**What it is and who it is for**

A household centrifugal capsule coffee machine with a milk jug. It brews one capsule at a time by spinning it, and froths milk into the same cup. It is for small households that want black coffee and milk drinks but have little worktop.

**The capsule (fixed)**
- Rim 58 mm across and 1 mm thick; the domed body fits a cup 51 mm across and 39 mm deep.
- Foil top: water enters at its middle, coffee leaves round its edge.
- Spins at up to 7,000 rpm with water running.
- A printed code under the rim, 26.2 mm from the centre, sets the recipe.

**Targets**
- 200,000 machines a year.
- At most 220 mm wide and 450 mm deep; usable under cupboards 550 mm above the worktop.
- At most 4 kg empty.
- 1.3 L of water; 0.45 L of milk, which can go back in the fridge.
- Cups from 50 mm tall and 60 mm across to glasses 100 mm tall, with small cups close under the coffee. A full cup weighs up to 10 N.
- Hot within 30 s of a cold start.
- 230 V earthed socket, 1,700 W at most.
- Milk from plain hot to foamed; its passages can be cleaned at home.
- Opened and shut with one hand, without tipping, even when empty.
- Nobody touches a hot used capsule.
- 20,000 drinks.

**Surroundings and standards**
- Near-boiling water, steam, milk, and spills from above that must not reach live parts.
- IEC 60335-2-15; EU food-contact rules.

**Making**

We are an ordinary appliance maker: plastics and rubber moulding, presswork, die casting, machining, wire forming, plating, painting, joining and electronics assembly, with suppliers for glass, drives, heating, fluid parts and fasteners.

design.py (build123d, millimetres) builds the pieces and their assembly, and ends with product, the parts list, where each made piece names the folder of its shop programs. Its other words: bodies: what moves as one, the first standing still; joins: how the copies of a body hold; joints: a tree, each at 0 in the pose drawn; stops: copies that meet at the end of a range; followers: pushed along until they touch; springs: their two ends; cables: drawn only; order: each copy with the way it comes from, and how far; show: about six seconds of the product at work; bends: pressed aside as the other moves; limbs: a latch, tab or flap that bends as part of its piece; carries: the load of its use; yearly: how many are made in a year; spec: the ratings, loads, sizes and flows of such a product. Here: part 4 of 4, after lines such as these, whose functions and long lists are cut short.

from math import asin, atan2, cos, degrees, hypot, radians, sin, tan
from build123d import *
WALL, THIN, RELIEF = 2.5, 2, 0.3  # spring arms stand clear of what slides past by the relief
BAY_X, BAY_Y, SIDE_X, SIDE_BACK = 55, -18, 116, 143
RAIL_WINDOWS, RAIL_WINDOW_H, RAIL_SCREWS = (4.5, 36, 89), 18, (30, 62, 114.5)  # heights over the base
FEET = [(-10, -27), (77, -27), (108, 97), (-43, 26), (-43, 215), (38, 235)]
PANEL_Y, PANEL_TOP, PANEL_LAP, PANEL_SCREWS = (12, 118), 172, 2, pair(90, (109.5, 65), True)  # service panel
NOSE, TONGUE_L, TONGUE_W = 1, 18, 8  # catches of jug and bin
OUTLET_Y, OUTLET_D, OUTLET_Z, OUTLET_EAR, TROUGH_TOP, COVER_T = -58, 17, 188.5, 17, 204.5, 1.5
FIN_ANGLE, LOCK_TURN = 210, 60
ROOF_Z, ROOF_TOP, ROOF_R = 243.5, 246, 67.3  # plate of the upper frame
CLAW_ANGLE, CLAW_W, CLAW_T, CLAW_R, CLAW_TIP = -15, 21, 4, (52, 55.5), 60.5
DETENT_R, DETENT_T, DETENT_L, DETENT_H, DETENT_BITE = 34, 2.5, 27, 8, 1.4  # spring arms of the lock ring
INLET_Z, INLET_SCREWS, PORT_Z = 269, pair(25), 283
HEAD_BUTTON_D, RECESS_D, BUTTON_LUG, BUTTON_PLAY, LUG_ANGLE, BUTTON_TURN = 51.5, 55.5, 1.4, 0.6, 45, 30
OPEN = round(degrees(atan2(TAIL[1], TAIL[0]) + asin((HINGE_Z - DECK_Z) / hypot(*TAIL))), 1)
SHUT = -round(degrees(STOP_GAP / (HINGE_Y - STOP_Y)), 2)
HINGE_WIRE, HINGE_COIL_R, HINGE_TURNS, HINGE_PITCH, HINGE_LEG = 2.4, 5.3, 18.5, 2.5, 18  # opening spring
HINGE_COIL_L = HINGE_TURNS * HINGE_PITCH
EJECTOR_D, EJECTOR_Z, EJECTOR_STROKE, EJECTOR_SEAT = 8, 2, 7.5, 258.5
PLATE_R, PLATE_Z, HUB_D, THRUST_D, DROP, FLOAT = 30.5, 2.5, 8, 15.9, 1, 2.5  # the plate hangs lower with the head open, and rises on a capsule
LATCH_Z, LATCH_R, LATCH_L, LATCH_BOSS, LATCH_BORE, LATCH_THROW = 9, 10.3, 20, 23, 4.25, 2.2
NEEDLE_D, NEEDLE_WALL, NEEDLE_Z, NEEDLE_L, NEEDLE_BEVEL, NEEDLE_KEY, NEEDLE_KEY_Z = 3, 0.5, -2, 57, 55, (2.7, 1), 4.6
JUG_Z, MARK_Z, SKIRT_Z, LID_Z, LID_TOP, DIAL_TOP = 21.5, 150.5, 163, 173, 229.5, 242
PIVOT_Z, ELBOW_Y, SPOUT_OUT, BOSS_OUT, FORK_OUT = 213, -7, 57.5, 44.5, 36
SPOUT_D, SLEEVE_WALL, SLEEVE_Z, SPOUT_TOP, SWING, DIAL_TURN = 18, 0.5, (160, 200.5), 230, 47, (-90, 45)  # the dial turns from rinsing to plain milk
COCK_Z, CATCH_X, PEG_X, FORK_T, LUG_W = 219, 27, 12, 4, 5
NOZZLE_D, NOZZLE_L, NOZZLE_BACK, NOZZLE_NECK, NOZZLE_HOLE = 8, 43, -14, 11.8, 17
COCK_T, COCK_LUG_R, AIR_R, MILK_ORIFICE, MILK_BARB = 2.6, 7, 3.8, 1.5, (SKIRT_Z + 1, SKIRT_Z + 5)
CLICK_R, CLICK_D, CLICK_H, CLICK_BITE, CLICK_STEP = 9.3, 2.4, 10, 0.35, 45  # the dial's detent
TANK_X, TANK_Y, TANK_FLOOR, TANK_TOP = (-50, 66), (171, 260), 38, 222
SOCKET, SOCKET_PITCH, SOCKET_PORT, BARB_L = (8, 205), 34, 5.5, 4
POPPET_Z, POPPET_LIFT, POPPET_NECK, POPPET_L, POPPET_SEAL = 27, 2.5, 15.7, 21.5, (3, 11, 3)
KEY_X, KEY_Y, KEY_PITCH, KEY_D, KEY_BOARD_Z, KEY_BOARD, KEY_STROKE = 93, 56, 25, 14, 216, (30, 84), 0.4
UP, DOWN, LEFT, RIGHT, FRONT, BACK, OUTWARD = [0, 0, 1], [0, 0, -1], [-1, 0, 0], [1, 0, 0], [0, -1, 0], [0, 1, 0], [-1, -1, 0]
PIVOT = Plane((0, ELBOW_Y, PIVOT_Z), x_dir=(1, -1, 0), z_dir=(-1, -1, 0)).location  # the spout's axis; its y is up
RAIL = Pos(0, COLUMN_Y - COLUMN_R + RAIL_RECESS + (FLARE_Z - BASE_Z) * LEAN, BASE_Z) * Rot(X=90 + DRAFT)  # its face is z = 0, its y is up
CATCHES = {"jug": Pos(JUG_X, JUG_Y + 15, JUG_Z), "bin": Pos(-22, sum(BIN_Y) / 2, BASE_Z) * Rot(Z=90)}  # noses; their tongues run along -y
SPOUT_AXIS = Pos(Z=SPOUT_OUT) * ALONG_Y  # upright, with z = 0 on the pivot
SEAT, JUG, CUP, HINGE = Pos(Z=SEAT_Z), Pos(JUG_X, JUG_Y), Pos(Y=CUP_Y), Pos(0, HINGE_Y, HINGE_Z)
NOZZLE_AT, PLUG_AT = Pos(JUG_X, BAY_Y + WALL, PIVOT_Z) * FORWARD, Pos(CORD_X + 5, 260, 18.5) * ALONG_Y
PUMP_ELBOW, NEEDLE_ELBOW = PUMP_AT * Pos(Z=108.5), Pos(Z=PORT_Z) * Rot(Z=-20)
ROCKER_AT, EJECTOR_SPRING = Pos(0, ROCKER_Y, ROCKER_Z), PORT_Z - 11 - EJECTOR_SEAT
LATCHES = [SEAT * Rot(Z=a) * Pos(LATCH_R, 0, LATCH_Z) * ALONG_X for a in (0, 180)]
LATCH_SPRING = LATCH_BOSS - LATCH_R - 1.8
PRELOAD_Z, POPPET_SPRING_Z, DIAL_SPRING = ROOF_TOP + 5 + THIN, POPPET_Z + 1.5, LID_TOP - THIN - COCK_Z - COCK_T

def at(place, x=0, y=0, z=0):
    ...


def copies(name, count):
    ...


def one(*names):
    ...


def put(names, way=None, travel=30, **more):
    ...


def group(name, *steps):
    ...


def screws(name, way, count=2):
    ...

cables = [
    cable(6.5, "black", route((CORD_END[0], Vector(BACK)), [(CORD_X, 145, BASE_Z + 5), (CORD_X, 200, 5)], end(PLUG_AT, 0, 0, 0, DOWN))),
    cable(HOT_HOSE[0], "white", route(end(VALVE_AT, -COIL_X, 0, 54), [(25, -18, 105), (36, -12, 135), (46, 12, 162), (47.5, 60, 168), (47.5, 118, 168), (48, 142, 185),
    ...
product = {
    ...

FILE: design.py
    "limbs": [
        *[{"name": f"{name} detent", "of": "Lock ring-1", "axis": way, "range": [0, 3.3],
           "box": [[-3, side * (DETENT_R - 0.25) - 3.25, ROOF_TOP - 0.5], [DETENT_L - 1, side * (DETENT_R - 0.25) + 3.25, ROOF_TOP + DETENT_H + 0.5]],
           "at": at(Rot(Z=CLAW_ANGLE), DETENT_L - 1, side * (DETENT_R - DETENT_T / 2), ROOF_TOP + DETENT_H / 2)}
          for name, side, way in (("lock", -1, DOWN), ("unlock", 1, UP))],
        {"name": "dial detent", "of": "Lid cover-1", "box": [[-2, CLICK_R - 2, LID_TOP + 0.3], [2, CLICK_R + 2, LID_TOP + CLICK_H + 0.5]],
         "at": at(JUG, 0, CLICK_R, LID_TOP + 0.3), "axis": RIGHT, "range": [0, 3.2]},
        *[{"name": f"{name} catch", "of": "Base-1", "at": at(p, 0, 1.5 - TONGUE_L, -WALL / 2 - RELIEF), "axis": way, "range": [0, 4.5],
           "box": [list(map(pick, *(at(p, *c) for c in ((-TONGUE_W / 2 - 0.5, 1.5 - TONGUE_L, -WALL - 0.5), (TONGUE_W / 2 + 0.5, 3, NOSE + 0.5))))) for pick in (min, max)]}
          for (name, p), way in zip(CATCHES.items(), (LEFT, FRONT))]],

    "stops": [
        {"joint": name, "at": value, "between": one(a, b)} for name, value, a, b in (
            ("head", SHUT, "Upper frame", "Lower frame"), ("head", OPEN, "Upper frame", "Lower frame"),
            ("lock", 0, "Lock ring", "Upper frame"), ("lock", LOCK_TURN, "Lock ring", "Upper frame"),
            ("rocker", 0, "Ejector lever", "Upper frame"),
            ("float", -DROP, "Upper bearing outer", "Upper frame"), ("float", FLOAT, "Lid plate", "Water inlet"),
            ("poppet", -POPPET_LIFT, "Poppet seal", "Tank"),
            ("jug", 0, "Jug lid", "Steam nozzle"), ("tank", 0, "Tank", "Base"), ("bin", 0, "Capsule bin", "Base"),
            *[("dial", turn, "Air cock", "Venturi") for turn in DIAL_TURN],
            ("spout", -SWING, "Milk spout", "Jug lid"), ("spout", SWING, "Milk spout", "Jug lid"))]
    + [{"joint": f"latch {k}", "at": LATCH_THROW, "between": [f"Latch pin-{k}", "Holder ring-1"]} for k in (1, 2)],
    "followers": [
        {"joint": "lock plunger", "between": ["Switch plunger-1", "Lock ring-1"], "toward": 1},
        {"joint": "jug plunger", "between": ["Switch plunger-2", "Jug lid-1"], "toward": 1},
        {"joint": "poppet", "between": one("Poppet", "Tank socket"), "toward": -1},
        {"joint": "float", "between": one("Valve ring", "Capsule holder"), "toward": -1},
        {"joint": "rocker", "between": one("Ejector lever", "Lower frame"), "toward": -1},
        {"joint": "ejector", "between": one("Needle elbow", "Ejector lever"), "toward": 1},
        *[{"joint": f"{name} detent", "between": [f"{name} detent", other], "toward": -1}
          for name, other in (("lock", "Upper frame-1"), ("unlock", "Upper frame-1"), ("dial", "Foam dial-1"))],
        {"joint": "jug catch", "between": ["jug catch", "Jug-1"], "toward": -1},
        {"joint": "bin catch", "between": ["bin catch", "Capsule bin-1"], "toward": -1}],
    "bends": [one("Collector seal", "Collector")],
    "springs": [
        {"copy": "Opening spring-1", "from": ["frame", at(HINGE, -HINGE_COIL_L / 2, -HINGE_LEG, -HINGE_COIL_R)],
         "to": ["head", at(HINGE, HINGE_COIL_L / 2, -HINGE_LEG, HINGE_COIL_R)]},
        {"copy": "Ejector spring-1", "from": ["head", [0, 0, EJECTOR_SEAT]], "to": ["ejector", [0, 0, EJECTOR_SEAT + EJECTOR_SPRING]]},
        {"copy": "Preload spring-1", "from": ["float", [0, 0, PRELOAD_Z]], "to": ["head", [0, 0, INLET_Z]]},
        {"copy": "Poppet spring-1", "from": ["poppet", [*SOCKET, POPPET_SPRING_Z]], "to": ["tank", [*SOCKET, TANK_FLOOR]]},
        {"copy": "Dial spring-1", "from": ["dial", at(JUG, z=COCK_Z + COCK_T)], "to": ["jug", at(JUG, z=LID_TOP - THIN)]},
        *[{"copy": f"Latch spring-{k}", "from": [f"latch {k}", at(p, z=1.8)], "to": ["plate", at(p, z=1.8 + LATCH_SPRING)]} for k, p in enumerate(LATCHES, 1)]],
    "cables": cables,
    "order": [
        put("Base-1"), put(copies("Foot", len(FEET)), DOWN), put("Chassis-1", UP), screws("Chassis", DOWN),
        group("heater", put("Heater carrier-1"), put("Thermoblock-1", UP), put(copies("Thermoblock washer", 2), DOWN), screws("Thermoblock", DOWN),
              put("Valve-1", UP), put(copies("Valve washer", 2), DOWN), screws("Valve", DOWN)),
        put("@heater", UP), screws("Carrier", DOWN),
        group("pump", put("Pump-1"), put("Pump mount-1", BACK), put("Pump mount-2", FRONT), put("Pump elbow-1", FRONT)),
        put("@pump", UP, 70), put(copies("Mount washer", 4), UP, 5), screws("Mount", UP),
        put("Flow meter-1", UP, 50), put("Main board-1", RIGHT), screws("Main board", RIGHT),
        group("socket", put("Socket O-ring-1"), put("Tank socket-1", DOWN)), put("@socket", UP), screws("Socket", UP),
        put("Weight-1", UP), screws("Weight", UP),
        put("Cord grommet-1", BACK), put("Mains plug-1", BACK), put(one("Tank hose", "Meter hose", "Pump hose", "Heater hose", "Purge hose"), in_place="threaded"),
        group("body", put("Body-1"), put("Cup rail-1", FRONT), screws("Rail", BACK, 3)), put("@body", UP, 220), screws("Body", DOWN),
        group("key board", put("Key board-1"), put([f"Tact {part}-{k}" for k in (2, 3, 4) for part in ("switch", "stem")], UP)),
        group("nozzle", put("Steam nozzle-1"), put("Nozzle cartridge-1", BACK), put("Nozzle grommet-1", BACK)),
        group("collar", put(["Microswitch-2", "Switch plunger-2"]), put("Collar-1", UP, 40), put("@nozzle", FRONT),
              put("@key board", DOWN), screws("Key board", DOWN), put(copies("Key", 3), UP)),
        put("@collar", UP, 40), put("Steam hose-1", in_place="threaded"),
        group("rotor", put("Capsule holder-1"), put("Holder ring-1", UP), put(one("Lower bearing inner", "Lower bearing outer"), DOWN, 50),
              put("Axle circlip-1", DOWN, 45), put(one("Tail bearing inner", "Tail bearing outer"), DOWN)),
        group("outlet", put("Coffee outlet-1"), put("Outlet cover-1", UP)),
        group("drive", put(one("Motor", "Motor shaft")), put("Motor plate-1", UP), put(copies("Motor washer", 2), UP), screws("Motor", UP), put("Coupling-1", UP)),
        group("lower unit", put(one("Microswitch", "Switch plunger")), put("Lower frame-1", UP, 120), put("Reader lens-1", DOWN, 60),
              put("Reader board-1", DOWN, 55), screws("Reader", DOWN), put("Bearing sleeve-1", UP, 95), put("Collector-1", UP, 40), screws("Collector", UP), put("@rotor", UP, 110),
              put("@drive", DOWN), screws("Motor plate", DOWN), put("@outlet", DOWN), screws("Outlet", DOWN)),
        put("@lower unit", UP, 170), screws("Frame", UP), put("Overflow hose-1", in_place="threaded"),
        group("plate", put("Lid plate-1"), put(one("Valve ring", "Needle seal"), DOWN), put("Piercer ring-1", DOWN), put(copies("Latch spring", 2), UP),
              put("Latch pin-1", RIGHT), put("Latch pin-2", LEFT), put("Latch clip-1", BACK, 10), put("Latch clip-2", FRONT, 10)),
        group("needle", put("Needle-1"), put("Ejector-1", DOWN)),
        group("upper unit", put("Upper frame-1"), put("Collector seal-1", DOWN), put("@plate", DOWN), put(one("Upper bearing inner", "Upper bearing outer"), UP),
              put("Hub circlip-1", UP), put("Thrust ring-1", UP), put("Preload spring-1", UP), put("Water inlet-1", UP), screws("Inlet", UP),
              put("@needle", DOWN, 70), put("Ejector spring-1", UP), put("Needle elbow-1", UP)),
        put("Opening spring-1", UP), put("@upper unit", UP, 40), put("Hinge pin-1", RIGHT, 110), put("Hinge clip-1", BACK),
        put("Lock ring-1", UP, 90, turn={"at": [0, 0, 0], "axis": UP, "angle": LOCK_TURN - 0.5}),
        put("Ejector lever-1", UP, 60), put("Ejector pin-1", RIGHT), put("Head shell-1", UP, 80), screws("Shell", UP),
        group("head board", put("Head board-1"), put(one("Tact switch", "Tact stem"), UP)),
        group("cap", put("Head cap-1"), put("@head board", DOWN), screws("Head board", DOWN)),
        put("@cap", UP), screws("Cap", UP), put("Lock lever-1", UP), screws("Lever", UP),
        put("Head button-1", UP, turn={"at": [0, 0, 0], "axis": UP, "angle": BUTTON_TURN}),
        put("Side panel-1", path=[[0, 0, -5], [30, 0, 0]], turn={"at": [SIDE_X - 1, 0, PANEL_TOP], "axis": FRONT, "angle": 5.5}), screws("Panel", DOWN),
        put("Capsule bin-1", LEFT, 100),
        group("tank", put("Tank-1"), put("Poppet spring-1", DOWN), put("Poppet-1", DOWN, 35), put("Poppet seal-1", UP, 190)),
        put("@tank", UP, 220), put("Tank lid-1", UP),
        group("venturi", put("Venturi-1"), put("Foam socket-1", OUTWARD), put("Steam O-ring-1", BACK), put("Spout O-ring-1", OUTWARD)),
        group("spout", put("Milk spout-1"), put("Spout sleeve-1", DOWN, 50), put("Spout cap-1", UP)),
        group("cover", put("Air cock-1"), put("Dial spring-1", UP), put("Lid cover-1", UP, 90), put("Foam dial-1", UP)),
        group("jug", put("Jug lid-1"), put("Jug seal-1", DOWN), put("@venturi", UP, 70), put("@spout", OUTWARD), put("@cover", UP, 85),
              put("Suction pipe-1", DOWN), put("Jug-1", DOWN, 155)),
        put("@jug", FRONT, 70),
        group("cup support", put("Drip tray-1"), put("Tray band-1", UP), put("Cup grid-1", UP)),
        put("@cup support", path=[[0, 0, -4.6], [0, -40, 0]], turn={"at": at(RAIL, 0, RAIL_WINDOWS[1] + RAIL_WINDOW_H, -WALL), "axis": LEFT, "angle": 11})],
    "show": [
        {"move": {"lock": LOCK_TURN}, "seconds": 0.7}, {"move": {"head": OPEN}, "seconds": 1.3},
        {"move": {"head": 0}, "seconds": 1}, {"move": {"lock": 0}, "seconds": 0.6},
        {"move": {"spout": -SWING + 5, "dial": -CLICK_STEP}, "seconds": 0.9}, {"move": {"button 1": -KEY_STROKE}, "seconds": 0.2}, {"light": True, "seconds": 0.1},
        {"move": {"button 1": 0, "latch 1": 2, "latch 2": 2, "rotor": 1080, "plate": 1080}, "seconds": 1.5, "steady": True}],  # speed throws the latch pins out
    "carries": [{"on": ["Cup grid-1"], "newtons": 10}],
    "spec": {"size": [192, None, 314], "volts": 230, "watts": 1500, "hot": {"Thermoblock-1": 140},
             "flows": [{"of": "water", "bar": 4, "in": [*SOCKET, 100], "out": at(NOZZLE_AT, z=NOZZLE_L - 4), "bore": 1.2},
                       {"of": "water", "bar": 4, "in": at(NEEDLE_ELBOW, y=4), "out": at(SEAT, z=NEEDLE_Z + 8), "bore": 1.5},
                       {"of": "coffee", "bar": 0, "in": at(SEAT, y=-32, z=-8), "out": [0, OUTLET_Y, OUTLET_Z + 6], "bore": 2},
                       {"of": "milk", "bar": 0, "in": at(JUG, z=JUG_Z + 8), "out": at(JUG * PIVOT * SPOUT_AXIS, z=SLEEVE_Z[0] + 2 - PIVOT_Z), "bore": 1.4}]},
}
